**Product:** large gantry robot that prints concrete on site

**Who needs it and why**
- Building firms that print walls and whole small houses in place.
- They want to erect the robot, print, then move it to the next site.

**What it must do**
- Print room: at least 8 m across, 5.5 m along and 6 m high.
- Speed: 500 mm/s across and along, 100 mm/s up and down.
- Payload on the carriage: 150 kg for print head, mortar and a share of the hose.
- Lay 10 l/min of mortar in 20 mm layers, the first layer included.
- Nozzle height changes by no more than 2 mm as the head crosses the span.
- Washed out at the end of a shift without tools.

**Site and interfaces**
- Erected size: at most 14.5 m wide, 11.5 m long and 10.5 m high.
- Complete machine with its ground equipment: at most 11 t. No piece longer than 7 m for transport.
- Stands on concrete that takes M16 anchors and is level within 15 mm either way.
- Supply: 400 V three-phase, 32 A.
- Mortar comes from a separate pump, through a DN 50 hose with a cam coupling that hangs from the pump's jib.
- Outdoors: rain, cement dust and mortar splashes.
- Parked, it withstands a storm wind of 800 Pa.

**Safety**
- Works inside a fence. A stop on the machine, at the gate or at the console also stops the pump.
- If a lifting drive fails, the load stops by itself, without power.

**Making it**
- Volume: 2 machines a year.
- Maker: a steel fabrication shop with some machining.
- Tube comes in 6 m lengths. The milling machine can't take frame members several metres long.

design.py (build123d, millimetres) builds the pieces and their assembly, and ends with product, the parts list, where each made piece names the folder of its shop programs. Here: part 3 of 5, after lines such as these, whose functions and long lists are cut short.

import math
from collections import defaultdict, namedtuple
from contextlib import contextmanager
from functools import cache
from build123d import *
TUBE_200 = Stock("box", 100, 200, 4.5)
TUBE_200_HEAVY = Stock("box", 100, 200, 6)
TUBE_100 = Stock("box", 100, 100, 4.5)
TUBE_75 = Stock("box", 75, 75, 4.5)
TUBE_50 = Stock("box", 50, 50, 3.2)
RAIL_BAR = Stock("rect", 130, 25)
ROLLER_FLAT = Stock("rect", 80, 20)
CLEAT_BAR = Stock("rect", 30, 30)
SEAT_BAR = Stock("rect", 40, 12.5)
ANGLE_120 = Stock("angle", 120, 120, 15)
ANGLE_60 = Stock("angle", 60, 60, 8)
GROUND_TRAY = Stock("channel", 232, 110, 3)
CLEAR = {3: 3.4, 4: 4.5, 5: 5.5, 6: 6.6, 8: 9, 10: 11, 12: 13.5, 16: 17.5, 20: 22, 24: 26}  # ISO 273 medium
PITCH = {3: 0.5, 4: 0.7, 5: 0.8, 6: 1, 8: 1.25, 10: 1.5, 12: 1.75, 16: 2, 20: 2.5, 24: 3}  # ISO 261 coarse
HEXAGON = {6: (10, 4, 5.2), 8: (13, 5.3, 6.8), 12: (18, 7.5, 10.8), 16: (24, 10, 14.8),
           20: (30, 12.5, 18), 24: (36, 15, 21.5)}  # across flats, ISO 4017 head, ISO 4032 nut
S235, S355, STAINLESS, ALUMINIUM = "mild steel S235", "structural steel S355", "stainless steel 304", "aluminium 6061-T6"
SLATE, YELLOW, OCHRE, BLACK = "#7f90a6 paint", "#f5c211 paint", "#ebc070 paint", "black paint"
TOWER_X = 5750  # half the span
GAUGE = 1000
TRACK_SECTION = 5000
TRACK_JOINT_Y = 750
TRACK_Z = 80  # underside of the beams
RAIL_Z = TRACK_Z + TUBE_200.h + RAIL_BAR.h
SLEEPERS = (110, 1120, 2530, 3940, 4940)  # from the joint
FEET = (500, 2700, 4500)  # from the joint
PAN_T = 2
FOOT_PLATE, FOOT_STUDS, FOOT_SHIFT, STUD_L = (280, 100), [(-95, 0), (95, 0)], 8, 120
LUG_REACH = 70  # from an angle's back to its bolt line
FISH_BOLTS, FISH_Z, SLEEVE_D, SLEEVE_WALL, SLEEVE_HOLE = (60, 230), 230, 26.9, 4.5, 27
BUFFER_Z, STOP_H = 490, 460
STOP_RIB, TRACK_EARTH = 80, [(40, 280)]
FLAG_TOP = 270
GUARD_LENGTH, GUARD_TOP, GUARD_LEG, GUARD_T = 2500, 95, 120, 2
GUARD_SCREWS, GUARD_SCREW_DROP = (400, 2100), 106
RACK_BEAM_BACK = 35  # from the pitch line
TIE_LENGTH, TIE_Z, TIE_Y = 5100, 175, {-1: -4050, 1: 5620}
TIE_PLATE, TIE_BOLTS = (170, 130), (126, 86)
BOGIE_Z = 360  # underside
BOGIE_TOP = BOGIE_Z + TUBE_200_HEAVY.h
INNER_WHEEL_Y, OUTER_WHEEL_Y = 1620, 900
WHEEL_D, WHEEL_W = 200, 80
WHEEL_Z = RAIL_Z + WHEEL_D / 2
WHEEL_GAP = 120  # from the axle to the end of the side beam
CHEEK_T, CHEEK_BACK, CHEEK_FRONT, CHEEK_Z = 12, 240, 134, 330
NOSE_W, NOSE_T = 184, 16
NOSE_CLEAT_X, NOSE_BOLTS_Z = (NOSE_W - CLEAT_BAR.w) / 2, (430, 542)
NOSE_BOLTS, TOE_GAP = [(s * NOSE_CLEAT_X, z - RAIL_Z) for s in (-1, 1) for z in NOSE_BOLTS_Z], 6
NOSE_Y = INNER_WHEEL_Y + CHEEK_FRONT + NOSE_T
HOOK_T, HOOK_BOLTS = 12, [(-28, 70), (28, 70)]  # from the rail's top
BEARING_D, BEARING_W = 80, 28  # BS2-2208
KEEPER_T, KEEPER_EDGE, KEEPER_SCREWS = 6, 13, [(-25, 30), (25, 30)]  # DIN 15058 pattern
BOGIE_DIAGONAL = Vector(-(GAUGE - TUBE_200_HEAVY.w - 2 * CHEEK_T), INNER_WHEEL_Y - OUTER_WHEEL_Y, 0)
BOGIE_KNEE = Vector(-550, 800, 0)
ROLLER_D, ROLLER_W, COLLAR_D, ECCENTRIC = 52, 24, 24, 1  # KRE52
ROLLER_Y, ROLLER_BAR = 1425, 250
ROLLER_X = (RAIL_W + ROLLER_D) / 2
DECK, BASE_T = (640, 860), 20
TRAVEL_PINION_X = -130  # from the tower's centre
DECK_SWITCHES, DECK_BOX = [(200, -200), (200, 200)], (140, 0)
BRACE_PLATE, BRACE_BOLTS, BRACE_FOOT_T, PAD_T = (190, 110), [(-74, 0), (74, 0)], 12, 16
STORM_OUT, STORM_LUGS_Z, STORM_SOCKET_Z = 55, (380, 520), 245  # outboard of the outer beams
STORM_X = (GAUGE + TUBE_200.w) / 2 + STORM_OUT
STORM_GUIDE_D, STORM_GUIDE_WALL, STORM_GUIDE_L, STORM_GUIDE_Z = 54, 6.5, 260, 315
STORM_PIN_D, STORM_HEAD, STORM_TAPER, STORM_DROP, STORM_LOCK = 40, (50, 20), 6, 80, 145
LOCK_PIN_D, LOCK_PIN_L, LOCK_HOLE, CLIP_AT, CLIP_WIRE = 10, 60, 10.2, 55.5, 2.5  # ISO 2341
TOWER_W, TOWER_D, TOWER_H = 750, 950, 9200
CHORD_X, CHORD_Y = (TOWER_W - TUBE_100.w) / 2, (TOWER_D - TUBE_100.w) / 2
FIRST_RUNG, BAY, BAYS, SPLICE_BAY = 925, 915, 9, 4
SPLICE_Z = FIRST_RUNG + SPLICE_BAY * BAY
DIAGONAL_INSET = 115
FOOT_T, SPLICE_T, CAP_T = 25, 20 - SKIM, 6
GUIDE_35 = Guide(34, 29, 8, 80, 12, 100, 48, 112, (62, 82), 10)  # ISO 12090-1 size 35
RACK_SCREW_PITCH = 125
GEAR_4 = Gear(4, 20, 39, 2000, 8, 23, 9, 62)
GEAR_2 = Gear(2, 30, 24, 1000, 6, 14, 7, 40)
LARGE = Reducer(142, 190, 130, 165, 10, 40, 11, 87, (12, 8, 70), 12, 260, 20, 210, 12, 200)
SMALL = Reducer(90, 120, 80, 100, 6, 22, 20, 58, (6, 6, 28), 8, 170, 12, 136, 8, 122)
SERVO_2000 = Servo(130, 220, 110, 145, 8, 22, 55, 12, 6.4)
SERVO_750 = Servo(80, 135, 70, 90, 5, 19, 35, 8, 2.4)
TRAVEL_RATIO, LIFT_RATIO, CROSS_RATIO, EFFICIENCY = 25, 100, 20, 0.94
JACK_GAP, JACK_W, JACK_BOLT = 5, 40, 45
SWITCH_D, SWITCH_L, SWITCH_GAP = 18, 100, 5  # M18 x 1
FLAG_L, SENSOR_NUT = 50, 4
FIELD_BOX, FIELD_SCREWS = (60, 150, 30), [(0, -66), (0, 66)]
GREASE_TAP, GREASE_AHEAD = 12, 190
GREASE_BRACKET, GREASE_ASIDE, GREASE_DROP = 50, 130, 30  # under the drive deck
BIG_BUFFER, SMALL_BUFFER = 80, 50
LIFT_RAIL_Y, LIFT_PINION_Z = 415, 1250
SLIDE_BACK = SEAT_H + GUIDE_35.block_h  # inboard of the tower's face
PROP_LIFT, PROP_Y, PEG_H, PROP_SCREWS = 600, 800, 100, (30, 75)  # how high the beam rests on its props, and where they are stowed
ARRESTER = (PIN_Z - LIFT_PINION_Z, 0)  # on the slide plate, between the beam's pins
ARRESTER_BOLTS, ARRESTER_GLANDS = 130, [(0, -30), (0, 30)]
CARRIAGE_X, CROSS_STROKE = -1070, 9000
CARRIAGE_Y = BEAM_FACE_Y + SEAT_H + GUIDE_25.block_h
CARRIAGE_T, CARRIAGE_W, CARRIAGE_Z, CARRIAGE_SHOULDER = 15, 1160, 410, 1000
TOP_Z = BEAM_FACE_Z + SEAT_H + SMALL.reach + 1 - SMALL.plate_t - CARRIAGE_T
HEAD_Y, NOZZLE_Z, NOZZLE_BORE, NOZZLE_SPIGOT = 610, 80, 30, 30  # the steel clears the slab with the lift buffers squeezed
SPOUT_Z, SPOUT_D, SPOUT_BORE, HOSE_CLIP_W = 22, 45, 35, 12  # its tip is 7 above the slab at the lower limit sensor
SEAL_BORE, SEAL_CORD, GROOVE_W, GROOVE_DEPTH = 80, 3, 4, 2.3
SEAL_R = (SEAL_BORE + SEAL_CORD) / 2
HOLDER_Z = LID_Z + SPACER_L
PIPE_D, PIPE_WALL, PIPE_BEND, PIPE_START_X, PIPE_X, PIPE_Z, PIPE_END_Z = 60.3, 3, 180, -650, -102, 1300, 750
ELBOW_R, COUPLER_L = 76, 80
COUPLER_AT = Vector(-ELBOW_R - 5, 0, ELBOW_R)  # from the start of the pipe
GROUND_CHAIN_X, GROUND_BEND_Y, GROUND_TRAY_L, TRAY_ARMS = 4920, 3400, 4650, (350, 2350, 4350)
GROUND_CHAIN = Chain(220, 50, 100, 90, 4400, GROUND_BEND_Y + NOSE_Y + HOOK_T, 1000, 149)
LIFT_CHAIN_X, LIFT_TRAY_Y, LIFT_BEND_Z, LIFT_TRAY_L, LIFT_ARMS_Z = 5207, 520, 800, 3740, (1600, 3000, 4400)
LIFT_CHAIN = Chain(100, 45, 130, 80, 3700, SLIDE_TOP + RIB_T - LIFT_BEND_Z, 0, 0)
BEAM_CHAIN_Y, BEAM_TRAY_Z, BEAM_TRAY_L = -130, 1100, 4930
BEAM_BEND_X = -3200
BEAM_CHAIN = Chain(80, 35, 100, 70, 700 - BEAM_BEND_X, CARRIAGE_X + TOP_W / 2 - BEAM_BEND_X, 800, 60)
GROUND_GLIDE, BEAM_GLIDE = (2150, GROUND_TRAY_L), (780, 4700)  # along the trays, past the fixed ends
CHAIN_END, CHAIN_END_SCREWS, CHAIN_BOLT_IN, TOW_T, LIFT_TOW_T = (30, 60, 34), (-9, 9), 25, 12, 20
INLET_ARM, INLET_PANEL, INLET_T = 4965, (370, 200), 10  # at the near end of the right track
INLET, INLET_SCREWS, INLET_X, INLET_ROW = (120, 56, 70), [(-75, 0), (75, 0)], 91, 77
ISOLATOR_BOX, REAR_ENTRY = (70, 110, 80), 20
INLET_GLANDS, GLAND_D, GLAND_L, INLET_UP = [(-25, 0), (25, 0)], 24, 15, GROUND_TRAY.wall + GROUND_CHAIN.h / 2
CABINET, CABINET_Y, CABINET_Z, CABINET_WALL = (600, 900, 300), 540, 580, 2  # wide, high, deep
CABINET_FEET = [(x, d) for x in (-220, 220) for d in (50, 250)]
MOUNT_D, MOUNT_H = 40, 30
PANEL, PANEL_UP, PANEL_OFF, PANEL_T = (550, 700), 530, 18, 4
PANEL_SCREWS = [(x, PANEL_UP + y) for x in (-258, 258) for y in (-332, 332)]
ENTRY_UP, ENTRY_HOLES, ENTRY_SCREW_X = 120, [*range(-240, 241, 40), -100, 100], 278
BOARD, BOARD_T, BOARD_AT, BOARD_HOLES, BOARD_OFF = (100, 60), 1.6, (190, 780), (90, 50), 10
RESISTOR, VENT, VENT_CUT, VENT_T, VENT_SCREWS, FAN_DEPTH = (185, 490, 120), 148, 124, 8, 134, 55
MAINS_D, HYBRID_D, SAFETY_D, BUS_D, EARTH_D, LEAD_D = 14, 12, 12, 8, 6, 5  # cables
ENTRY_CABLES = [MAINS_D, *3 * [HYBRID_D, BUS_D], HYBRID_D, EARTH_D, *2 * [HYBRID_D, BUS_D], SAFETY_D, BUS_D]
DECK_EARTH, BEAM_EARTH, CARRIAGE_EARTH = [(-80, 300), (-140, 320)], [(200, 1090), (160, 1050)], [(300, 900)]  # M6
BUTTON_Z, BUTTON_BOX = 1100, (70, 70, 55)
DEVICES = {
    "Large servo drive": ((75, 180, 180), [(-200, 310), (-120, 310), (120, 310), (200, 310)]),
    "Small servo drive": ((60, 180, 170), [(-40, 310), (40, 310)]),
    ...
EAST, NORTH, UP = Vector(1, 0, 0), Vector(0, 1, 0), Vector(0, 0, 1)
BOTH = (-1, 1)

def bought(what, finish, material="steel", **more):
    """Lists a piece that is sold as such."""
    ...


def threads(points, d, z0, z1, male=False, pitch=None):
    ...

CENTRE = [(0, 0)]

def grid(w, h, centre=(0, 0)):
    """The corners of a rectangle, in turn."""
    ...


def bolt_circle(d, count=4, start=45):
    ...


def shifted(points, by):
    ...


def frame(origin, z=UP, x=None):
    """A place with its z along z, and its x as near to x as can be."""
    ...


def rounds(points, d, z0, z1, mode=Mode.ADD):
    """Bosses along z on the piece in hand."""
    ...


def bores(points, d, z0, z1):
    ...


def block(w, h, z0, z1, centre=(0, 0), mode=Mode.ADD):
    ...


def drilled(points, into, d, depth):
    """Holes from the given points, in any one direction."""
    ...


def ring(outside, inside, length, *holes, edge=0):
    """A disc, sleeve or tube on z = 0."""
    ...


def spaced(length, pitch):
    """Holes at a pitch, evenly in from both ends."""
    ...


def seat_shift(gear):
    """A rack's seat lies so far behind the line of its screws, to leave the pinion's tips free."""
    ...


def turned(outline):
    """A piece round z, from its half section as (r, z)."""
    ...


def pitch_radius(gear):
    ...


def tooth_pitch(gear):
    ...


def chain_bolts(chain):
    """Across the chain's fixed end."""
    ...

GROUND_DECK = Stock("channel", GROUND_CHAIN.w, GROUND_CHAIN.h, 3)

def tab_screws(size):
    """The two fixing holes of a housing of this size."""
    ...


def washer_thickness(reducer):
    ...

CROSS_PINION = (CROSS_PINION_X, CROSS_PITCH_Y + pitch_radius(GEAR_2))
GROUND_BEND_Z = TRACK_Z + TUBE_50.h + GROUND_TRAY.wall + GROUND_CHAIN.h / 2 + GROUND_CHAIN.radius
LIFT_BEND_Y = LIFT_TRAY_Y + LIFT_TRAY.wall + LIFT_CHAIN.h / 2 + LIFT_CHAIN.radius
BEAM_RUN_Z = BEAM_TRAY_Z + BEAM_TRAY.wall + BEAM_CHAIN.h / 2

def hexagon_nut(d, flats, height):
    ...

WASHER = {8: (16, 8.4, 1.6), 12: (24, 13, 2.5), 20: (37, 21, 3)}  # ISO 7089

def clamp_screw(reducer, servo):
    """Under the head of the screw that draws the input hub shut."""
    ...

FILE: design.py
@bought("stainless worm-drive hose clip DIN 3017, 32 to 50", "stainless steel", STAINLESS)
def make_spout_clip():
    band = ring(SPOUT_D + 1, SPOUT_D - 0.6, HOSE_CLIP_W)
    with BuildPart() as clip:
        add(band)
        block(22, 10, 0, HOSE_CLIP_W, (0, SPOUT_D / 2 + 5))
    return clip.part


@bought(f"ORING {SEAL_BORE}x{SEAL_CORD}", "black rubber", "rubber EPDM")
def make_nozzle_seal():
    with BuildPart() as seal:
        Torus(SEAL_R, SEAL_CORD / 2)
    return seal.part


@bought("stainless cam coupling DN 50 for mortar hose, 40 bar, on a 90 degree elbow with a socket-weld end", "dark grey paint", STAINLESS, grams=1900)
def make_hose_coupling():
    """From the pipe's end at the origin toward -x, then up: the hose comes down to it from the pump's jib, clear of the towers."""
    bore, socket = PIPE_D / 2 - PIPE_WALL, PIPE_D / 2 + 0.1
    collar = turned([(bore, 0), (socket, 0), (socket, 15), (36, 15), (36, -5), (bore, -5)])
    coupler = turned([(bore, 0), (36, 0), (36, 20), (42, 26), (42, COUPLER_L), (32, COUPLER_L), (32, 30), (bore, 30)])
    with BuildPart() as coupling:
        with BuildSketch(Plane.YZ.offset(-5)):
            Circle(PIPE_D / 2)
            Circle(bore, mode=Mode.SUBTRACT)
        revolve(axis=Axis((-5, 0, ELBOW_R), NORTH), revolution_arc=90)
        with Locations(Plane.YZ):
            add(collar)
        with Locations(COUPLER_AT):
            add(coupler)
            for side in BOTH:  # cam levers
                block(16, 20, 50, 74, (0, side * 48))
                block(12, 8, 5, 50, (0, side * 54))
    return coupling.part


def chain_joints(chain):
    """The pins of a chain as (x, y), about its bend's centre; both runs reach toward +x."""
    def run(length):
        count = round(length / chain.pitch)
        return [length * k / count for k in range(1, count + 1)]

    def eased(x):
        return (1 - math.cos(math.pi * min(x / chain.ramp, 1))) / 2 if chain.ramp else 0

    def sunk(x):
        return (2 * chain.radius - chain.h - 1) * eased(x) - chain.rise * (1 - eased(chain.moving_run - x))

    links = round(math.pi * chain.radius / chain.pitch) + 1
    bend = [(-chain.radius * math.sin(math.pi * k / links), -chain.radius * math.cos(math.pi * k / links)) for k in range(links + 1)]
    return [(x, -chain.radius) for x in reversed(run(chain.fixed_run))] + bend + [(x, chain.radius - sunk(x)) for x in run(chain.moving_run)]


def cable_chain(chain):
    """Two side bands, a cross bar on both faces of each link, and a bolting tongue at the fixed end."""
    pins, half = [Vector(point) for point in chain_joints(chain)], chain.h / 2
    links = [(a, b, (b - a).normalized()) for a, b in zip(pins, pins[1:])]
    outs = [UP.cross(way) for _, _, way in links]
    mitres = [(p + q) * half / (1 + p.dot(q)) for p, q in zip([outs[0], *outs], [*outs, outs[-1]])]
    outline = [pin - out for pin, out in zip(pins, mitres)] + [pin + out for pin, out in zip(pins, mitres)][::-1]
    with BuildPart() as carrier:
        for z in (-chain.w / 2, chain.w / 2 - 10):
            extrude(Face(Wire.make_polygon([point + UP * z for point in outline])), 10, UP)
        with Locations(*[frame((a + b) / 2 + out * side * (half - 2.5), UP, way) for (a, b, way), out in zip(links, outs) for side in BOTH]):
            Box(chain.pitch / 3, 4, chain.w - 10)
        floor = -chain.radius - half
        block(50, 4, -chain.w / 2, chain.w / 2, (chain.fixed_run + 15, floor + 2))
        drilled([(chain.fixed_run + CHAIN_BOLT_IN, floor, z) for z in chain_bolts(chain)], NORTH, CLEAR[6], 4)
    return carrier.part


def chain_end():
    with BuildPart() as bracket:
        block(CHAIN_END[0], CHAIN_END[2], -CHAIN_END[1], 0)
        bores([(0, v) for v in CHAIN_END_SCREWS], 6, -16, 0)
    return bracket.part


END_THREADS = threads([(0, v) for v in CHAIN_END_SCREWS], 6, 0, -16)


def chain_name(chain):
    return f"polyamide energy chain {chain.w} x {chain.h}, R {chain.radius}, with end brackets and strain relief combs"


@bought(chain_name(GROUND_CHAIN), "black plastic", "PA6-GF30", grams=24000)
def make_ground_chain():
    return cable_chain(GROUND_CHAIN)


@bought(chain_name(GROUND_CHAIN), BLACK, grams=300, threads=END_THREADS)
def make_ground_chain_end():
    return chain_end()


@bought(chain_name(LIFT_CHAIN), "black plastic", "PA6-GF30", grams=7500)
def make_lift_chain():
    return cable_chain(LIFT_CHAIN)


@bought(chain_name(LIFT_CHAIN), BLACK, grams=300, threads=END_THREADS)
def make_lift_chain_end():
    return chain_end()


@bought(chain_name(BEAM_CHAIN), "black plastic", "PA6-GF30", grams=8500)
def make_beam_chain():
    return cable_chain(BEAM_CHAIN)


@bought(chain_name(BEAM_CHAIN), BLACK, grams=300, threads=END_THREADS)
def make_beam_chain_end():
    return chain_end()


# ------------------------------------------------------------------ sensors and switchgear
def barrel_sensor():
    with BuildPart() as sensor:
        rounds(CENTRE, SWITCH_D, 0, SWITCH_L - 15)
        rounds(CENTRE, 14, 0, SWITCH_L)
    return sensor.part


SENSOR_THREAD = threads(CENTRE, SWITCH_D, 0, SWITCH_L - 15, True, 1)


@bought("inductive limit sensor M18 x 1, 8 mm, PNP normally closed, 24 V, M12 plug, IP67", "nickel", "brass", grams=90, threads=SENSOR_THREAD)
def make_limit_sensor():
    return barrel_sensor()


@bought("ultrasonic level sensor M18 x 1, 30 to 400 mm, 24 V, M12 plug, IP67", "nickel", "brass", grams=70, threads=SENSOR_THREAD)
def make_level_sensor():
    return barrel_sensor()


@bought("thin lock nut M18 x 1", "nickel", "brass", threads=threads(CENTRE, SWITCH_D, 0, SENSOR_NUT, pitch=1))
def make_thin_lock_nut():
    return hexagon_nut(SWITCH_D, 24, SENSOR_NUT)


@bought("field bus box for sensors, 6 x M12 ports, 24 V, IP67", "dark grey plastic", "PBT-GF30", grams=280)
def make_field_box():
    with BuildPart() as box:
        block(FIELD_BOX[0], FIELD_BOX[1], 0, 6)
        block(FIELD_BOX[0], FIELD_BOX[1] - 36, 0, FIELD_BOX[2])
        rounds([tuple(field_port(k))[:2] for k in range(6)], 14, 0, field_port(0).Z)
        bores(FIELD_SCREWS, CLEAR[5], 0, 6)
    return box.part


def field_port(k):
    return Vector(30 * (k % 2) - 15, 36 * (k // 2 - 1), FIELD_BOX[2] + 20)


def lubricator(reach):
    """Its felt tip wipes teeth that lie so far under its shoulder."""
    tip = 0.2 - reach
    with BuildPart() as cartridge:
        with BuildSketch(Plane.XZ):
            Polygon((0, tip), (4.5, tip), (4.5, -22), (GREASE_TAP / 2, -22), (GREASE_TAP / 2, 0), (11, 0), (11, 8),
                    (28, 28), (28, 90), (0, 90), align=None)
        revolve(axis=Axis.Z)
    return cartridge.part


@bought("single-point rack lubricator 125 ml, gas driven, long felt tip, M12", "white plastic", "PA6", grams=220,
        threads=threads(CENTRE, GREASE_TAP, 0, -22, True))
def make_large_lubricator():
    return lubricator(LARGE.reach + 1 - LARGE.plate_t - GEAR_4.face)


@bought("single-point rack lubricator 125 ml, gas driven, short felt tip, M12", "white plastic", "PA6", grams=220,
        threads=threads(CENTRE, GREASE_TAP, 0, -22, True))
def make_small_lubricator():
    return lubricator(SMALL.reach + 1 - SMALL.plate_t - GEAR_2.face)


@bought("single-point lubricator 125 ml, gas driven, felt tip on an extension, M12", "white plastic", "PA6", grams=240,
        threads=threads(CENTRE, GREASE_TAP, 0, -22, True))
def make_travel_lubricator():
    """It greases the pinion, since the guard roofs the rack."""
    return lubricator(GREASE_ASIDE - pitch_radius(GEAR_4) - GEAR_4.module)


def connector():
    with BuildPart() as housing:
        block(INLET[0], INLET[1], 0, INLET[2])
        block(2 * INLET_SCREWS[1][0] + 24, 30, 0, 4)
        rounds(INLET_GLANDS, GLAND_D, -GLAND_L, 0)
        bores(INLET_SCREWS, CLEAR[6], 0, 4)
    return housing.part


@bought("heavy-duty connector, 400 V 32 A 3P+N+PE with Ethernet module, surface housing with two cable glands, IP65", "grey paint", "aluminium", grams=900)
def make_supply_connector():
    return connector()


@bought("heavy-duty connector, 16 poles, 24 V, coded, surface housing with two cable glands, IP65", "grey paint", "aluminium", grams=800)
def make_safety_connector():
    """Two channels each for the console's stop, the fence's gate switch and the pump's enable, and the console's reset."""
    return connector()


@bought("anti-vibration mount 40 x 30, M8 stud and M8 socket", "black rubber", grams=90,
        threads=threads(CENTRE, 8, 0, -12, True) + threads(CENTRE, 8, MOUNT_H, MOUNT_H - 12))
def make_cabinet_mount():
    with BuildPart() as mount:
        rounds(CENTRE, MOUNT_D, 0, MOUNT_H)
        rounds(CENTRE, 8, -12, 0)
        bores(CENTRE, 8, MOUNT_H - 12, MOUNT_H)
    return mount.part


ENCLOSURE = "sheet steel enclosure 600 x 900 x 300, cut to order, with gasketed screwed door, roof gland and earth studs, IP54"
ENTRY_SCREWS = [(s * ENTRY_SCREW_X, ENTRY_UP) for s in BOTH]
DOOR_SCREWS, DOOR_EARTH = grid(CABINET[0] - 22, CABINET[1] - 22, (0, CABINET[1] / 2)), (245, 660)
# Places on the enclosure, with z outward
ISOLATOR_AT, BUTTON_AT = (frame((-CABINET[0] / 2, y, 230), -EAST) for y in (700, 810))
FAN_AT, EXHAUST_AT = frame((CABINET[0] / 2, 250, 150), EAST), frame((-CABINET[0] / 2, 790, 100), -EAST)
RESISTOR_AT, ROOF_GLAND_AT = frame((0, CABINET[1], 195), NORTH, UP), frame((230, CABINET[1], 45), NORTH)
BLIND_NUTS = [*(vent * Pos(*point) for vent in (FAN_AT, EXHAUST_AT) for point in grid(VENT_SCREWS, VENT_SCREWS)),
              *(RESISTOR_AT * Pos(*point) for point in tab_screws(RESISTOR))]
BLIND_THREADS = [{"male": False, "d": 4, "pitch": PITCH[4], "from": list(nut.position), "to": list((nut * Pos(0, 0, -10)).position)}
                 for nut in BLIND_NUTS]


@bought(ENCLOSURE, "#dcdedd paint", grams=26000, threads=threads(PANEL_SCREWS, 8, PANEL_OFF, 4) + threads(ENTRY_SCREWS, 5, 0, 10)
        + threads(DOOR_SCREWS, 6, CABINET[2], CABINET[2] - 15) + BLIND_THREADS)
def make_cabinet():
    """Its back is z = 0 and its floor y = 0."""
    wide, high, deep = CABINET
    with BuildPart() as case:
        block(wide, high, 0, deep, (0, high / 2))
        block(wide - 2 * CABINET_WALL, high - 2 * CABINET_WALL, CABINET_WALL, deep, (0, high / 2), Mode.SUBTRACT)
        block(2 * max(ENTRY_HOLES) + 36, 36, 0, CABINET_WALL, (0, ENTRY_UP), Mode.SUBTRACT)
        rounds(PANEL_SCREWS, 18, 0, PANEL_OFF)
        bores(PANEL_SCREWS, 8, 4, PANEL_OFF)
        rounds(DOOR_SCREWS, 20, deep - 15, deep)
        bores(DOOR_SCREWS, 6, deep - 15, deep)
        rounds(ENTRY_SCREWS, 12, 0, 12)
        bores(ENTRY_SCREWS, 5, 0, 10)
        drilled([(x, 0, d) for x, d in CABINET_FEET], NORTH, CLEAR[8], CABINET_WALL)
        with Locations(FAN_AT, EXHAUST_AT):
            Box(VENT_CUT, VENT_CUT, 2 * CABINET_WALL, mode=Mode.SUBTRACT)
        with Locations(*BLIND_NUTS):
            Cylinder(6, 12, align=(Align.CENTER, Align.CENTER, Align.MAX))
            Cylinder(2, 20, mode=Mode.SUBTRACT)
        with Locations(ISOLATOR_AT, BUTTON_AT):
            Cylinder(11, 2 * CABINET_WALL, mode=Mode.SUBTRACT)
        with Locations(ROOF_GLAND_AT):
            Cylinder(10, 24)
            Cylinder(BUS_D / 2 + 0.2, 24, mode=Mode.SUBTRACT)
    return case.part


@bought(ENCLOSURE, "#dcdedd paint", grams=9000)
def make_cabinet_door():
    wide, high, _ = CABINET
    with BuildPart() as door:
        block(wide, high, 0, 20, (0, high / 2))
        block(wide - 2 * CABINET_WALL, high - 2 * CABINET_WALL, 0, 20 - CABINET_WALL, (0, high / 2), Mode.SUBTRACT)
        rounds(DOOR_SCREWS, 20, 0, 20)
        bores(DOOR_SCREWS, CLEAR[6], 0, 20)
        rounds([DOOR_EARTH], 8, 4, 20)
    return door.part


@bought(f"cable entry strip with {len(ENTRY_HOLES)} sealing grommets and strain relief, IP66", "dark grey plastic", "PA6", grams=450)
def make_cable_entry():
    with BuildPart() as strip:
        block(2 * ENTRY_SCREW_X + 20, 56, -8, 0, (0, ENTRY_UP))
        for x, d in zip(ENTRY_HOLES, ENTRY_CABLES):
            bores([(x, ENTRY_UP)], d + 0.4, -8, 0)
        bores(ENTRY_SCREWS, CLEAR[5], -8, 0)
    return strip.part


def panel_switch(body, knob):
    """Clamped in a 22 hole by its own ring nut; the wall's outside is z = 0."""
    with BuildPart() as switch:
        rounds(CENTRE, 22, -CABINET_WALL - body, 0)
        rounds(CENTRE, 60, 0, 4)
        rounds(CENTRE, 24, 4, 18)
        rounds(CENTRE, knob, 18, 32)
    return switch.part


@bought("panel-mount isolator switch, 3 poles, 400 V 32 A, with clamp nut", "black plastic", "PA6 V0", grams=180)
def make_isolator():
    return panel_switch(50, 48)


@bought("panel-mount emergency stop switch, two channels, 24 V, with clamp nut", "red plastic", "PA6 V0", grams=80)
def make_cabinet_stop_button():
    return panel_switch(45, 40)


def housing(size):
    """A device that stands on z = 0, with a fixing tab at each end."""
    wide, high, deep = size
    with BuildPart() as device:
        block(wide, high, 0, deep)
        chamfer(device.edges().group_by(Axis.Z)[-1], 2)
        block(24, high + 30, 0, 4)
        bores(tab_screws(size), CLEAR[4], 0, 4)
    return device.part


def boxed_switch(size, knob):
    box, top = housing(size), size[2]
    with BuildPart() as switch:
        add(box)
        rounds(CENTRE, 24, top, top + 14)
        rounds(CENTRE, knob, top + 14, top + 28)
    return switch.part


STOP_BUTTON = "emergency stop switch in a box, two channels, 24 V, IP66"


@bought(STOP_BUTTON, "yellow plastic", "PC", grams=250)
def make_tower_stop_button():
    return boxed_switch(BUTTON_BOX, 40)

@bought(STOP_BUTTON + ", rear entry", "yellow plastic", "PC", grams=250)
def make_track_stop_button():
    return boxed_switch(BUTTON_BOX, 40)


@bought("lockable isolator switch in a box, 3 poles, 400 V 32 A, rear entry, IP65", "grey plastic", "PC V0", grams=400)
def make_track_isolator():
    return boxed_switch(ISOLATOR_BOX, 48)


@bought("servo drive 400 V 2 kW, 6 A, 18 A peak, EtherCAT, safe torque off, brake output with a 24 V input of its own", "dark grey plastic", "PC-ABS V0", grams=2700)
def make_large_servo_drive():
    return housing(DEVICES["Large servo drive"][0])


@bought("servo drive 400 V 750 W, 2.6 A, 8 A peak, EtherCAT, safe torque off", "dark grey plastic", "PC-ABS V0", grams=1700)
def make_small_servo_drive():
    return housing(DEVICES["Small servo drive"][0])


@bought("circuit breaker, 3 poles, 400 V 25 A", "white plastic", "PA6 V0", grams=380)
def make_main_breaker():
    return housing(DEVICES["Main breaker"][0])


@bought("circuit breaker, 3 poles, 400 V 16 A", "white plastic", "PA6 V0", grams=380)
def make_large_drive_breaker():
    return housing(DEVICES["Large drive breaker"][0])


@bought("circuit breaker, 3 poles, 400 V 10 A", "white plastic", "PA6 V0", grams=380)
def make_small_drive_breaker():
    return housing(DEVICES["Small drive breaker"][0])


@bought("circuit breaker, 3 poles, 400 V 6 A", "white plastic", "PA6 V0", grams=380)
def make_control_breaker():
    return housing(DEVICES["Control breaker"][0])


@bought("three-phase mains filter 400 V 30 A", "aluminium", "aluminium", grams=1200)
def make_mains_filter():
    return housing(DEVICES["Mains filter"][0])


@bought("safety contactor, 4 poles, 400 V 32 A, mirror contact, coil 24 V", "grey plastic", "PA6 V0", grams=550)
def make_contactor():
    return housing(DEVICES["Contactor"][0])


@bought("power supply 400 V to 24 V 10 A", "aluminium", "aluminium", grams=1000)
def make_power_supply():
    return housing(DEVICES["Power supply"][0])


@bought("braking resistor 100 ohm, 1500 W continuous, in a guard cage, with thermal cut-out, IP54", "zinc steel", grams=5500)
def make_braking_resistor():
    """Lowering the loaded beam at full speed feeds back about 1.5 kW for 70 s."""
    return housing(RESISTOR)


@bought("earth bar with screw terminals, 16 mm2", "brass", "brass", grams=250)
def make_earth_bar():
    return housing(DEVICES["Earth bar"][0])


def louvre(depth):
    """A filter's grille on z = 0, with its duct behind the wall."""
    with BuildPart() as grille:
        block(VENT, VENT, 0, VENT_T)
        block(VENT_CUT - 2, VENT_CUT - 2, -depth, 0)
        bores(CENTRE, VENT_CUT - 8, -depth, 0)
        for k in range(-4, 5):
            block(6, VENT_CUT - 16, 0, VENT_T, (11 * k, 0), Mode.SUBTRACT)
        bores(grid(VENT_SCREWS, VENT_SCREWS), CLEAR[4], 0, VENT_T)
    return grille.part


@bought("filter fan 24 V 6 W, 55 m3/h, with gasket, IP54", "light grey plastic", "ABS V0", grams=600)
def make_filter_fan():
    return louvre(FAN_DEPTH)


@bought("outlet filter with gasket, IP54", "light grey plastic", "ABS V0", grams=180)
def make_outlet_filter():
    return louvre(18)


@bought("G-code motion controller, EtherCAT and Ethernet, 24 V", "grey plastic", "PC-ABS V0", grams=700)
def make_motion_controller():
    return housing(DEVICES["Motion controller"][0])


@bought("safety controller, 8 two-channel inputs, 4 timed safe outputs, 2 safe relay contacts, 24 V", "yellow plastic", "PC-ABS V0", grams=450)
def make_safety_controller():
    return housing(DEVICES["Safety controller"][0])


@bought("brass spacer M3 x 10, male and female", "brass", "brass",
        threads=threads(CENTRE, 3, 0, -5, True) + threads(CENTRE, 3, BOARD_OFF, 3))
def make_board_spacer():
    with BuildPart() as spacer:
        with BuildSketch():
            RegularPolygon(2.75, 6, major_radius=False)
        extrude(amount=BOARD_OFF)
        rounds(CENTRE, 3, -5, 0)
        bores(CENTRE, 3, 3, BOARD_OFF)
    return spacer.part


# ------------------------------------------------------------------ places, joins and order of assembly
PLACES, BODIES, FASTENERS = defaultdict(list), defaultdict(list), {}
JOINS, JOINTS, COUPLES, ORDER, NAMED = [], [], [], [], {}
NOWHERE = Location()


def spot(place, point=(0, 0, 0)):
    return (place * Pos(point)).position


def heading(place, way):
    return spot(place, way) - place.position


def xyz(vector):
    return [round(v, 4) + 0.0 for v in Vector(vector)]


def over(points, z, way=UP):
    """Places at the points of a hole pattern, on the face at z."""
    return [frame((x, y, z), way) for x, y in points]


def join(kind, ones, others):
    JOINS.extend([one, other, kind] for one in ones for other in others)


class Bench:
    """Puts copies in their places, in the order of assembly. Places and ways are given in its own frame."""

    def __init__(self, body, base=NOWHERE, steps=ORDER):
        self.body, self.base, self.steps = body, base, steps

    def at(self, place=NOWHERE, body=None):
        return Bench(body or self.body, self.base * place, self.steps)

    def copy(self, piece, place, body=None):
        PLACES[piece].append(self.base * place)
        name = f"{piece}-{len(PLACES[piece])}"
        BODIES[body or self.body].append(name)
        return name

    def step(self, names, way, travel):
        if isinstance(way, list):
            self.steps.append({"put": names, "path": [xyz(heading(self.base, move)) for move in way]})
        else:
            self.steps.append({"put": names, "from": xyz(heading(self.base, way)), "travel": travel})
        return names

    def put(self, piece, *places, way=UP, travel=300, weld=()):
        names = self.step([self.copy(piece, place) for place in places or [NOWHERE]], way, travel)
        join("weld", names, weld)
        return names

    def unit(self, *parts, way=UP, travel=300):
        """The parts of one bought unit, each as (piece, place, body)."""
        return self.step([self.copy(*part) for part in parts], way, travel)

    def fasten(self, piece, standard, places, travel, aside=None):
        """Fasteners go in along their axes; where the lattice shuts them in, they come from aside."""
        FASTENERS[piece] = {"bought": standard, "finish": "zinc steel"}
        axis = heading(places[0], UP)
        return self.put(piece, *places, way=axis if aside is None else [axis * travel, aside * 300], travel=travel)

    def bolts(self, d, length, places, aside=None):
        return self.fasten(f"Bolt M{d}x{length}", f"ISO4017 M{d}x{length}", places, length + 2, aside)

    def screws(self, d, length, places):
        return self.fasten(f"Screw M{d}x{length}", f"ISO4762 M{d}x{length}", places, length + 5)

    def nuts(self, d, places, travel=30, aside=None):
        return self.fasten(f"Nut M{d}", f"ISO4032 M{d}", places, travel, aside)

    def washers(self, d, places, travel=20):
        return self.fasten(f"Washer M{d}", f"ISO7089 M{d}", places, travel)

    def through_bolts(self, d, length, places, grip, aside=None):
        self.bolts(d, length, places, aside)
        self.nuts(d, [place * frame((0, 0, -grip), -UP) for place in places], length - grip + 2, aside)

    @contextmanager
    def group(self, name, way=UP, travel=500):
        aside = Bench(self.body, self.base, [])
        yield aside
        ORDER.append({"group": name, "steps": aside.steps})
        self.step(["@" + name], way, travel)

    def hinge(self, name):
        """A body of that name that turns about this frame's z."""
        JOINTS.append({"name": name, "type": "hinge", "on": self.body, "moves": name,
                       "at": xyz(self.base.position), "axis": xyz(heading(self.base, UP))})
        return self.at(body=name)


HAND = {-1: "left", 1: "right"}
END = {-1: "near", 1: "far"}


def tower_base(side):
    """On the floor under a tower, with x outboard: the left side is the right one turned round."""
    return frame((side * TOWER_X, 0, 0), UP, EAST * side)


# Each drive's frame: x along the rack, y from the rack to the pinion, z = 0 at the reducer's flange.
def travel_drive(side):
    return frame((side * (TOWER_X + TRAVEL_PINION_X), 0, BOGIE_Z + LARGE.plate_t), UP, NORTH)


def travel_greaser(side):
    return travel_drive(side) * frame((0, GREASE_ASIDE, -LARGE.plate_t - BASE_T - GREASE_DROP), NORTH, -EAST)


def slide_face(side):
    return tower_base(side) * frame((-TOWER_W / 2 - SLIDE_BACK, 0, LIFT_PINION_Z), -EAST, UP)


def lift_drive(side):
    return slide_face(side) * Pos(0, 0, BASE_T + LARGE.plate_t)


def arrester_drive(side):
    return lift_drive(side) * Pos(*ARRESTER)


CARRIAGE = Pos(CARRIAGE_X, 0, 0)
CARRIAGE_BACK = CARRIAGE * frame((0, CARRIAGE_Y + CARRIAGE_T, 0), -NORTH)
CROSS_DRIVE = CARRIAGE * Pos(*CROSS_PINION, TOP_Z + CARRIAGE_T + SMALL.plate_t)
HEAD = CARRIAGE * Pos(0, HEAD_Y, 0)
AUGER_DRIVE = HEAD * Pos(0, 0, HOLDER_Z + SMALL.plate_t) * Rot(0, 0, 90)
CABINET_BACK = frame((TOWER_X, CABINET_Y, CABINET_Z), NORTH, -EAST)
GROUND_BEND = frame((GROUND_CHAIN_X, GROUND_BEND_Y, GROUND_BEND_Z), -EAST, -NORTH)
LIFT_BEND = frame((LIFT_CHAIN_X, LIFT_BEND_Y, LIFT_BEND_Z), -EAST, UP)
BEAM_BEND = frame((BEAM_BEND_X, BEAM_CHAIN_Y, BEAM_RUN_Z + BEAM_CHAIN.radius), -NORTH, EAST)
TOWER_BUTTON = tower_base(-1) * frame((TOWER_W / 2 + 10, CHORD_Y, BUTTON_Z), EAST)
TRAY_Z = TRACK_Z + TUBE_50.h
INLET_FACE = frame((GROUND_CHAIN_X + (INLET_PANEL[0] - GROUND_TRAY.w) / 2, TRACK_JOINT_Y - INLET_ARM - TUBE_50.w / 2 - INLET_T, TRAY_Z + INLET_UP), -NORTH)
TRACK_START = TRACK_JOINT_Y - TRACK_SECTION
LIFT_RACK_Z = SPLICE_Z - 2 * GEAR_4.length


def lay_racks(drive, gear, reducer, starts):
    """Racks under a drive's frame, from these places along it."""
    bench = drive.at(Pos(0, -pitch_radius(gear), -reducer.reach - 1))
    size = "Large" if gear is GEAR_4 else "Small"
    racks = {start: bench.put(f"{size} rack", Pos(start, 0, 0), travel=60)[0] for start in starts}
    screws = [(start + x, -gear.screw_back) for start in starts for x in spaced(gear.length, RACK_SCREW_PITCH)]
    bench.screws(gear.screw, 40 if gear is GEAR_4 else 25, over(screws, gear.face - gear.sink))
    return next(((name, start) for start, name in racks.items() if start < 0 < start + gear.length), None)


def lay_rails(bench, piece, guide, length, places):
    bench.put(piece, *places, way=heading(places[0], UP), travel=60)
    screws = [place * Pos(x, 0, guide.h - guide.sink) for place in places for x in spaced(length, guide.pitch)]
    bench.screws(guide.screw, 25 if guide is GUIDE_35 else 20, screws)


def fit_key(shaft, size, keyed):
    join("press", shaft.put(f"{size} key", way=[EAST * 6, UP * -100]), [keyed])


def fit_end_washer(shaft, size, reducer):
    end, length = over(CENTRE, -reducer.reach - washer_thickness(reducer), -UP), round(2.5 * reducer.end_tap)
    shaft.put(f"{size} end washer", *end, way=-UP)
    shaft.fasten(f"Countersunk screw M{reducer.end_tap}x{length}", f"ISO10642 M{reducer.end_tap}x{length}", end, 150)


def in_mesh(gear, start):
    """How a pinion stands on a rack that starts so far along from it."""
    return Rot(0, 0, math.degrees(start % tooth_pitch(gear) / pitch_radius(gear)))


def fit_pinion(shaft, size, axis, toothed):
    reducer, gear = (SMALL, GEAR_2) if size == "Small" else (LARGE, GEAR_4)
    wheel = shaft.put(f"{size} pinion", Pos(0, 0, -reducer.reach - 1), way=-UP)
    fit_end_washer(shaft, size, reducer)
    COUPLES.append({"follows": shaft.body, "drive": axis, "ratio": -math.degrees(1 / pitch_radius(gear)), "between": [*wheel, toothed], "unit": True})


def fit_gear_motor(bench, name, kind, ratio, clocked=NOWHERE):
    """Reducer and servo on the plate that lies under z = 0. Gives the output shaft's bench."""
    size, reducer, servo = ("Small", SMALL, SERVO_750) if kind == "Small" else ("Large", LARGE, SERVO_2000)
    shaft, rotor = bench.hinge(name).at(clocked), bench.hinge(name.removesuffix(" pinion") + " rotor")
    _, output, sun = bench.unit((f"{kind} reducer", NOWHERE), (f"{kind} reducer output", clocked, shaft.body),
                                (f"{kind} reducer input", NOWHERE, rotor.body))
    bench.screws(reducer.tap, 35 if reducer is LARGE else 20, over(bolt_circle(reducer.circle), -reducer.plate_t, -UP))
    flange = Pos(0, 0, reducer.length)
    motor = NAMED[name] = bench.unit((f"{size} servo", flange), (f"{size} servo rotor", flange, rotor.body))
    bench.screws(servo.tap, 25 if reducer is LARGE else 16, over(bolt_circle(servo.circle), reducer.length + servo.flange))
    rotor.fasten("Screw M6x20", "ISO4762 M6x20", [frame(clamp_screw(reducer, servo), NORTH)], reducer.side)
    join("clamp", [sun], motor[1:])
    fit_key(shaft, size, output)
    COUPLES.append({"follows": rotor.body, "drive": name, "ratio": ratio, "between": [sun, output], "unit": True})
    return shaft


def weld_jack_block(drive, base):
    y = (LARGE.plate + CLEAT_BAR.w) / 2 + JACK_GAP
    drive.put("Jack block", frame((-JACK_W / 2, y, CLEAT_BAR.h / 2 - LARGE.plate_t), EAST), weld=base)


def fit_drive(drive, name, axis, kind, ratio, meshing):
    """A complete rack drive, built on its motor plate and bolted down."""
    size, reducer, gear = ("Small", SMALL, GEAR_2) if kind == "Small" else ("Large", LARGE, GEAR_4)
    toothed, start = meshing
    way = [UP * 100, EAST * 200, UP * 150, EAST * 1500] if axis == "lift" else UP
    with drive.group(f"{name} drive", way) as bench:
        bench.put(f"{size} motor plate", Pos(0, 0, -reducer.plate_t))
        fit_pinion(fit_gear_motor(bench, f"{name} pinion", kind, ratio, in_mesh(gear, start)), size, axis, toothed)
    slots = grid(reducer.slots, reducer.slots)
    drive.washers(reducer.bolt, over(slots, 0))
    drive.screws(reducer.bolt, 40 if reducer is LARGE else 25, over(slots, WASHER[reducer.bolt][2]))
    if reducer is LARGE:
        beside_the_reducer = [UP * JACK_BOLT, NORTH * -60, UP * -95, NORTH * -600]
        with drive.at(frame((0, LARGE.plate / 2 + JACK_BOLT, -LARGE.plate_t / 2), NORTH)).group(f"{name} jack bolt", beside_the_reducer) as jack:
            jack.bolts(8, JACK_BOLT, [NOWHERE])
            jack.nuts(8, over(CENTRE, JACK_GAP + CLEAT_BAR.w + HEXAGON[8][2] - JACK_BOLT, -UP), JACK_BOLT)
    if axis != "travel":
        drive.put(f"{size} lubricator", Pos(GREASE_AHEAD, -pitch_radius(gear), -reducer.plate_t), travel=40)


def fit_arrester(side):
    """It comes in through the beam's end bay and the window of the end plate."""
    mount, (toothed, start) = Bench("beam", arrester_drive(side)), NAMED[side, -1, "lift rack"]
    clocked = in_mesh(GEAR_4, start - ARRESTER[0])
    with mount.group(f"{HAND[side]} fall arrester", [UP * 330, NORTH * side * 600]) as bench:
        shaft = bench.hinge(f"{HAND[side]} arrester pinion").at(clocked)
        _, keyed = bench.unit(("Fall arrester", NOWHERE), ("Fall arrester shaft", clocked, shaft.body))
        fit_key(shaft, "Large", keyed)
        fit_pinion(shaft, "Large", "lift", toothed)
    mount.fasten("Screw M12x40", "ISO4762 M12x40", over(grid(ARRESTER_BOLTS, ARRESTER_BOLTS), 0), 330, NORTH * side * 2)


def fit_lock_pin(bench):
    """Pushed in by hand through the face at z = 0, and kept by its clip."""
    pin = bench.put("Lock pin", travel=LOCK_PIN_L + 5)
    join("clamp", bench.put("Pin clip", Pos(0, 0, -CLIP_AT), way=NORTH, travel=30), pin)


def fit_dowels(bench, piece, points, length, aside, flanges):
    """Pressed through a pair of flanges that meet on z = 0, before their bolts go in."""
    join("press", bench.put(piece, *over(points, -length / 2), way=[UP * (length + 2), aside * 300]), flanges)


def fit_sensors(bench, name, sensors, nuts, box, way=None):
    bench.put("Limit sensor", *sensors, way=way or heading(sensors[0], UP), travel=SWITCH_L)
    bench.put("Thin lock nut", *nuts, way=way or heading(nuts[0], UP), travel=SWITCH_L)
    bench.at(box).put("Field box", travel=40)
    bench.at(box).screws(5, 16, over(FIELD_SCREWS, 6))
    NAMED[name + " sensors"] = [bench.base * place for place in sensors]
    NAMED[name + " box"] = bench.base * box


# ------------------------------------------------------------------ tracks
FOOT_Z = TRACK_Z - BASE_T
WIDE_SOLES = [(-1, -FEET[2]), (1, -FEET[1]), (1, FEET[2]), (-1, FEET[2])]  # under the left track


def weld_track_section(bench, side, end):
    """Half a track, about the middle of its joint."""
    along, level = NORTH * end, TRACK_Z + TUBE_200.h / 2
    beams = {-1: bench.put("Track beam", frame((-GAUGE / 2, 0, level), along, EAST * -end), way=-EAST)}
    sleepers = bench.put("Sleeper", *[frame((-(GAUGE - TUBE_200.w) / 2, end * y, TRACK_Z + TUBE_100.h / 2), EAST) for y in SLEEPERS], weld=beams[-1])
    beams[1] = bench.put("Track beam", frame((GAUGE / 2, 0, level), along, EAST * -end), way=EAST, weld=sleepers)
    if end < 0:
        bench.put("Storm socket", frame((side * STORM_X, -TRACK_JOINT_Y, STORM_SOCKET_Z), UP, EAST * side), way=EAST * side, weld=beams[side])
    for s in BOTH:
        bench.put("Running rail", frame((s * GAUGE / 2, 0, RAIL_Z - RAIL_BAR.h / 2), along), weld=beams[s])
        sleeves = [frame((s * (GAUGE - TUBE_200.w) / 2, end * y, FISH_Z), EAST * s) for y in FISH_BOLTS]
        bench.put("Crush sleeve", *sleeves, way=EAST * s, travel=120, weld=beams[s])
        bench.put("Foot plate", *[Pos(s * GAUGE / 2, end * y, FOOT_Z) for y in FEET], way=-UP, travel=50, weld=beams[s])
    pitch_x, start = side * TRAVEL_PINION_X + pitch_radius(GEAR_4), min(0, end * TRACK_SECTION)
    carrier = bench.put("Rack beam", frame((pitch_x + RACK_BEAM_BACK, start, TRACK_Z + 1.5 * TUBE_100.h), NORTH), weld=sleepers)
    seat_x = pitch_x + GEAR_4.screw_back + seat_shift(GEAR_4)
    bench.put("Track rack seat", frame((seat_x, start + TRACK_SECTION, TRACK_Z + TUBE_200.h + SEAT_BAR.h / 2), -NORTH), weld=carrier)
    stop = bench.at(frame((-side * GAUGE / 2, end * TRACK_SECTION, TRACK_Z), along, EAST * -end))
    post = stop.put("End stop", weld=beams[-side])
    stop.put("Stop rib", frame((BASE_T / 2, 0, BASE_T), -EAST, UP), weld=post)
    stop.bolts(8, 12, over(TRACK_EARTH, BASE_T))  # takes the site's earth conductor
    flag_y = TRACK_SECTION - BIG_BUFFER - NOSE_Y + DECK_SWITCHES[1][1] - 10
    bench.put("Travel flag", frame((side * (GAUGE - TUBE_200.w) / 2, end * flag_y, FLAG_TOP - TUBE_100.h / 2), EAST * -side),
              way=-UP, weld=beams[side])
    for s, under in ((-1, sleepers[:2]), (1, sleepers[2:])):  # stitch welded
        bench.put("Track pan", frame((0, end * TRACK_SECTION * (2 + s) / 4, TRACK_Z - PAN_T), UP, EAST * s * end), way=-UP, weld=under)
    face_x = -side * (GAUGE + TUBE_200.w) / 2
    if end == side:
        bench.put("Tie pad", frame((face_x, TIE_Y[side] - TRACK_JOINT_Y, TIE_Z), EAST * -side), way=EAST * -side, weld=beams[-side])
    if side > 0:
        arms = bench.put("Tray arm", *[frame((face_x, end * y, TRACK_Z + TUBE_50.h / 2), -EAST) for y in TRAY_ARMS], way=-EAST, weld=beams[-1])
        trough = bench.at(frame((GROUND_CHAIN_X - TOWER_X, 0, TRAY_Z), along, EAST * -end))
        floor = trough.put(f"{END[end].capitalize()} ground tray", way=NORTH, weld=arms)
        if end < 0:
            trough.put("Ground glide deck", frame((0, GROUND_TRAY.wall + GROUND_DECK.h, GROUND_GLIDE[0]), UP, -EAST), way=NORTH, weld=floor)
            arm = bench.put("Tray arm", frame((face_x, -INLET_ARM, TRACK_Z + TUBE_50.h / 2), -EAST), way=-EAST, weld=beams[-1])
            Bench("ground", INLET_FACE, bench.steps).put("Inlet panel", Pos(0, 0, -INLET_T), weld=arm)


def lay_track(side):
    bench = Bench("ground", Pos(side * TOWER_X, TRACK_JOINT_Y, 0))
    feet = [(s, end * y) for s in BOTH for end in BOTH for y in FEET]
    wide = WIDE_SOLES if side < 0 else []
    for piece, these in (("Sole plate", [foot for foot in feet if foot not in wide]), ("Wide sole plate", wide)):
        if these:
            bench.put(piece, *[frame((s * GAUGE / 2, y, 0), UP, EAST * s) for s, y in these])
    studs, washer = [stud for s, y in feet for stud in shifted(FOOT_STUDS, (s * GAUGE / 2, y))], WASHER[20][2]
    bench.fasten("Levelling stud", f"ROD M20x{STUD_L}", over(studs, STUD_L), 40)
    bench.nuts(20, over(studs, FOOT_Z - washer - HEXAGON[20][2]), 90)
    bench.washers(20, over(studs, FOOT_Z - washer), 70)
    for end in BOTH:
        with bench.group(f"{END[end]} {HAND[side]} track section") as jig:
            weld_track_section(jig, side, end)
    bench.washers(20, over(studs, TRACK_Z), 45)
    bench.nuts(20, over(studs, TRACK_Z + washer), 45)
    for s in BOTH:
        web = bench.at(frame((s * (GAUGE + TUBE_200.w) / 2, 0, FISH_Z), EAST * s))
        web.put("Fishplate", way=[UP * 30, NORTH * s * 300])
        web.through_bolts(16, 130, over([(end * y, 0) for end in BOTH for y in FISH_BOLTS], 12), TUBE_200.w + 12)
    drive = Bench("ground", travel_drive(side))
    NAMED[side, "track rack"] = lay_racks(drive, GEAR_4, LARGE, range(TRACK_START, TRACK_START + 2 * TRACK_SECTION, GEAR_4.length))


def fit_rack_guards(side):
    """They slide in from the track's near end, under the bogie and over its pinion's teeth."""
    wall = Vector(travel_drive(side).position.X + pitch_radius(GEAR_4) + RACK_BEAM_BACK + TUBE_100.w / 2 + GUARD_T, TRACK_START,
                  TRACK_Z + 1.5 * TUBE_100.h + GUARD_SCREW_DROP)
    guards = [frame(wall + NORTH * (k + 0.5) * GUARD_LENGTH, -EAST, NORTH) for k in range(4)]
    for k, guard in reversed(list(enumerate(guards))):
        Bench("ground").put("Rack guard", guard, way=[EAST * 5, NORTH * -(k * GUARD_LENGTH + 100), UP * 400])
    screws = over([(x - GUARD_LENGTH / 2, GUARD_SCREW_DROP) for x in GUARD_SCREWS], 0, -UP)
    Bench("ground").screws(5, 8, [guard * screw for guard in guards for screw in screws])


def lay_tie(side):
    bench = Bench("ground", frame((side * (TOWER_X - (GAUGE + TUBE_200.w) / 2 - PAD_T), TIE_Y[side], TIE_Z), EAST * -side, NORTH * -side))
    foot = bench.at(frame((-TUBE_75.w / 2 - LUG_REACH, -TIE_Z, TIE_LENGTH - 100), NORTH))
    lug_z = TIE_Z - 80
    foot.put("Levelling foot")
    foot.nuts(20, over(CENTRE, lug_z - HEXAGON[20][2]), 100)
    with bench.group(f"{HAND[side]} gauge tie", NORTH) as jig:
        tube = jig.put("Gauge tie", Pos(0, 0, BRACE_FOOT_T))
        jig.put("Tie plate", way=-UP, weld=tube)
        jig.put("Tie plate", Pos(0, 0, BRACE_FOOT_T + TIE_LENGTH), weld=tube)
        jig.put("Levelling lug", frame((-TUBE_75.w / 2, lug_z - TIE_Z, TIE_LENGTH - 100 + ANGLE_120.w / 2), -UP, -EAST), way=-EAST, weld=tube)
    bench.bolts(12, 25, over(grid(*TIE_BOLTS), BRACE_FOOT_T))
    foot.nuts(20, over(CENTRE, lug_z + ANGLE_120.wall), 70)


# ------------------------------------------------------------------ bogies
def forks():
    """Each wheel's side (-1 inboard), end and distance from the tower's middle."""
    return [(s, end, OUTER_WHEEL_Y if s > 0 else INNER_WHEEL_Y) for s in BOTH for end in BOTH]


def nose_face(s, end, y):
    return frame((s * GAUGE / 2, end * (y + CHEEK_FRONT), RAIL_Z), NORTH * end, EAST * -end)


def weld_bogie(jig, side):
    level, half = BOGIE_Z + TUBE_200_HEAVY.h / 2, TUBE_200_HEAVY.w / 2
    beams = {-1: jig.put("Inner side beam", frame((-GAUGE / 2, WHEEL_GAP - INNER_WHEEL_Y, level), NORTH))}
    cross = jig.put("Bogie cross beam", *[frame((half - GAUGE / 2, end * CHORD_Y, level), EAST) for end in BOTH], weld=beams[-1])
    beams[1] = jig.put("Outer side beam", frame((GAUGE / 2, WHEEL_GAP - OUTER_WHEEL_Y, level), NORTH), weld=cross)
    cheeks = {}
    for s, end, y in forks():
        for face in BOTH:
            x = s * GAUGE / 2 + face * (half + CHEEK_T / 2) - end * CHEEK_T / 2
            cheeks[s, end, face] = jig.put("Wheel cheek", frame((x, end * y, WHEEL_Z), EAST * end, NORTH * end), weld=beams[s])
        pair = cheeks[s, end, -1] + cheeks[s, end, 1]
        jig.put("Brace pad", Pos(s * GAUGE / 2, end * y, BOGIE_TOP), weld=pair)
    for end, beam in zip(BOTH, cross):
        run = Vector(BOGIE_KNEE.X, end * BOGIE_KNEE.Y, 0)
        jig.put("Bogie knee", frame((half - GAUGE / 2 - run.X, end * TOWER_D / 2, BOGIE_Z + 55), run, -EAST), weld=[beam, *beams[-1]])
        run = Vector(BOGIE_DIAGONAL.X, end * BOGIE_DIAGONAL.Y, 0)
        jig.put("Bogie diagonal", frame((-run.X / 2, end * OUTER_WHEEL_Y, BOGIE_TOP - 70), run, -EAST), way=NORTH * end, travel=60,
                weld=cheeks[1, end, -1] + cheeks[-1, end, 1])
    for s, end, y in forks():
        for face in BOTH:
            place = Pos(s * GAUGE / 2 + face * NOSE_CLEAT_X, end * (y + CHEEK_FRONT - CLEAT_BAR.h / 2), CHEEK_Z)
            jig.put("Nose cleat", place, weld=cheeks[s, end, face])
    deck = jig.put("Drive deck", Pos(0, 0, BOGIE_Z - BASE_T), way=-UP, weld=cross)
    weld_jack_block(Bench("portal", travel_drive(side), jig.steps), deck)
    Bench("portal", travel_greaser(side), jig.steps).put("Lubricator bracket", Pos(0, 0, -BASE_T), way=-NORTH, weld=deck)
    lugs = [jig.put("Storm lug", Pos(STORM_X, 0, z), way=EAST, weld=beams[1])[0] for z in STORM_LUGS_Z]
    jig.put("Storm guide", Pos(STORM_X, 0, STORM_GUIDE_Z), weld=lugs)
    jig.put("Tower seat", Pos(0, 0, BOGIE_TOP), weld=cross)
    jig.put("Buffer pad", Pos(-GAUGE / 2, 0, BOGIE_TOP), weld=beams[-1])
    peg_y = TUBE_100.wall + (ROLLER_FLAT.h - TUBE_100.w) / 2 - PROP_Y
    jig.put("Prop peg", Pos(-GAUGE / 2, peg_y, BOGIE_TOP), weld=beams[-1])
    for end in BOTH:
        place = frame((-(GAUGE + ROLLER_BAR) / 2, end * ROLLER_Y, CHEEK_Z - ROLLER_FLAT.h / 2), EAST)
        jig.put("Roller bar", place, way=-UP, weld=cheeks[-1, end, -1] + cheeks[-1, end, 1])
    if side > 0:
        bearers = [frame((s * CABINET_FEET[0][0] - ANGLE_60.w / 2, TOWER_D / 2, CABINET_Z - MOUNT_H), NORTH) for s in BOTH]
        jig.put("Cabinet bearer", *bearers, weld=cross[1:])


def keep_pin(bench, piece, travel):
    """A pin pushed in through the face at z = 0, and its keeper plate."""
    pin = bench.put(piece, travel=travel)
    bench.put("Keeper plate", way=NORTH, travel=20)
    bench.bolts(8, 16, over(KEEPER_SCREWS, KEEPER_T))
    return pin


def fit_wheel(bench, name, front):
    """About the middle of the wheel, with z along its axle."""
    with bench.group(name, front, 260) as aside:
        wheel = aside.hinge(name).put("Wheel", Pos(0, 0, -WHEEL_W / 2))
        for s in BOTH:
            place = Pos(0, 0, s * (WHEEL_W - BEARING_W) / 2 - BEARING_W / 2)
            rings = aside.unit(("Bearing outer ring", place, name), ("Bearing inner ring", place), way=UP * s, travel=50)
            join("press", rings[:1], wheel)
            if s < 0:
                aside.put("Bearing spacer", Pos(0, 0, BEARING_W - WHEEL_W / 2))
        for s in BOTH:
            aside.put("Wheel spacer", frame((0, 0, s * WHEEL_W / 2), UP * s), way=UP * s, travel=30)
    keep_pin(bench.at(Pos(0, 0, TUBE_200_HEAVY.w / 2 + CHEEK_T)), "Axle", 160)
    return wheel


def rail_under(point):
    """The running rail that lies nearest to a point."""
    middles = [spot(place, (0, 0, TRACK_SECTION / 2)) for place in PLACES["Running rail"]]
    return f"Running rail-{min(range(len(middles)), key=lambda k: (middles[k] - point).length) + 1}"


def build_bogie(side):
    base = Bench("portal", tower_base(side))
    with base.group(f"{HAND[side]} bogie") as bench:
        weld_bogie(bench, side)
        for s, end, y in forks():
            name = f"{HAND[side]} {END[end * side]} {'outer' if s > 0 else 'inner'} wheel"
            hub = bench.at(frame((s * GAUGE / 2, end * y, WHEEL_Z), EAST * s, NORTH * s))
            wheel = fit_wheel(hub, name, EAST * s * end)
            COUPLES.append({"follows": name, "drive": "travel", "between": [*wheel, rail_under(hub.base.position)], "friction": True})
            nose = bench.at(nose_face(s, end, y))
            NAMED[side, s, end * side, "nose"] = nose.put("Nose plate", way=NORTH)
            nose.bolts(12, 30, over(NOSE_BOLTS, NOSE_T))
        for s, end, _ in forks():  # each bogie is guided by its inner rail, which keeps its pinion in mesh
            name = f"{HAND[side]} {END[end * side]} {'outer' if s > 0 else 'inner'} side roller"
            stud = bench.at(Pos(s * ROLLER_X - GAUGE / 2, end * ROLLER_Y + ECCENTRIC, CHEEK_Z - ROLLER_FLAT.h))
            tyre = stud.at(Pos(0, 0, -ROLLER_W / 2 - 1)).hinge(name)
            _, roller = stud.unit(("Side roller stud", NOWHERE), ("Side roller", frame((0, 0, -ROLLER_W - 1), UP, EAST * -s), tyre.body), way=-UP)
            stud.put("Side roller nut", Pos(0, 0, ROLLER_FLAT.h), travel=30)
            COUPLES.append({"follows": name, "drive": "travel", "ratio": -side * s * math.degrees(2 / ROLLER_D),
                            "between": [roller, rail_under(stud.base.position)], "friction": True})
        bench.screws(6, 10, over(DECK_EARTH, BOGIE_Z))
        Bench("portal", travel_greaser(side), bench.steps).put("Travel lubricator", travel=90)
        bench.put("Storm pin", Pos(STORM_X, 0, STORM_GUIDE_Z))
        fit_lock_pin(bench.at(frame((STORM_X, STORM_GUIDE_D / 2, STORM_GUIDE_Z + STORM_LOCK), NORTH, UP)))
        NAMED[side, "low buffer"] = bench.put("Large buffer", Pos(-GAUGE / 2, 0, BOGIE_TOP + PAD_T))
        fit_sensors(bench, f"{HAND[side]} bogie", over(DECK_SWITCHES, FLAG_TOP + SWITCH_GAP), over(DECK_SWITCHES, BOGIE_Z - BASE_T, -UP),
                    Pos(*DECK_BOX, BOGIE_Z))
    for end in BOTH:
        base.put("Rail hook", frame((-GAUGE / 2, end * (NOSE_Y + HOOK_T / 2) + HOOK_T / 2, RAIL_Z), -NORTH),
                 way=[NORTH * end * 40, EAST * 20, UP * 400])
        nose, tows = base.at(nose_face(-1, end, INNER_WHEEL_Y) * Pos(0, 0, NOSE_T + HOOK_T)), side > 0 > end
        if tows:
            nose.put("Ground tow arm")
        nose.bolts(16, 40 if tows else 30, over(HOOK_BOLTS, TOW_T * tows))
        stop = frame((side * (TOWER_X - GAUGE / 2), TRACK_JOINT_Y + end * TRACK_SECTION, BUFFER_Z), NORTH * -end)
        NAMED[side, end, "track buffer"] = Bench("ground", stop).put("Large buffer")
    fit_drive(Bench("portal", travel_drive(side)), f"{HAND[side]} travel", "travel", "Travel", TRAVEL_RATIO, NAMED[side, "track rack"])
    fit_rack_guards(side)


# ------------------------------------------------------------------ towers
def rung_z(level):
    return FIRST_RUNG + level * BAY


def weld_lattice(jig, chords, bays):
    """Rungs and zigzag diagonals on all four faces; chords are keyed by their corner."""
    faces = [("Short", (-1, s), (1, s), NORTH * s) for s in BOTH] + [("Long", (s, -s), (s, s), EAST * s) for s in BOTH]
    for size, first, second, outward in faces:
        across = Vector(second[0] - first[0], second[1] - first[1], 0) / 2
        ends = [Vector(c[0] * CHORD_X, c[1] * CHORD_Y, 0) + across * (s * TUBE_100.w / 2) for c, s in ((first, 1), (second, -1))]
        pair = [chords[first], chords[second]]
        jig.put(f"{size} rung", *[frame(ends[0] + UP * rung_z(k), across) for k in bays if k != SPLICE_BAY], way=outward, travel=120, weld=pair)
        rise = UP * (BAY - 2 * DIAGONAL_INSET)
        zigzag = [frame(ends[k % 2] + UP * (rung_z(k) + DIAGONAL_INSET), ends[1 - k % 2] - ends[k % 2] + rise, across * (-1) ** k) for k in bays]
        jig.put(f"{size} diagonal", *zigzag, way=outward, travel=120, weld=pair)
        if outward == -EAST:
            inboard = jig.steps[-2]["put"]
        if bays[-1] == BAYS - 1:
            top = frame(ends[0] + UP * (TOWER_H - CAP_T - TUBE_100.h / 2), across)
            chords[tuple(outward)] = jig.put(f"{size} cap tube", top, way=outward, travel=120, weld=pair)[0]
    return inboard
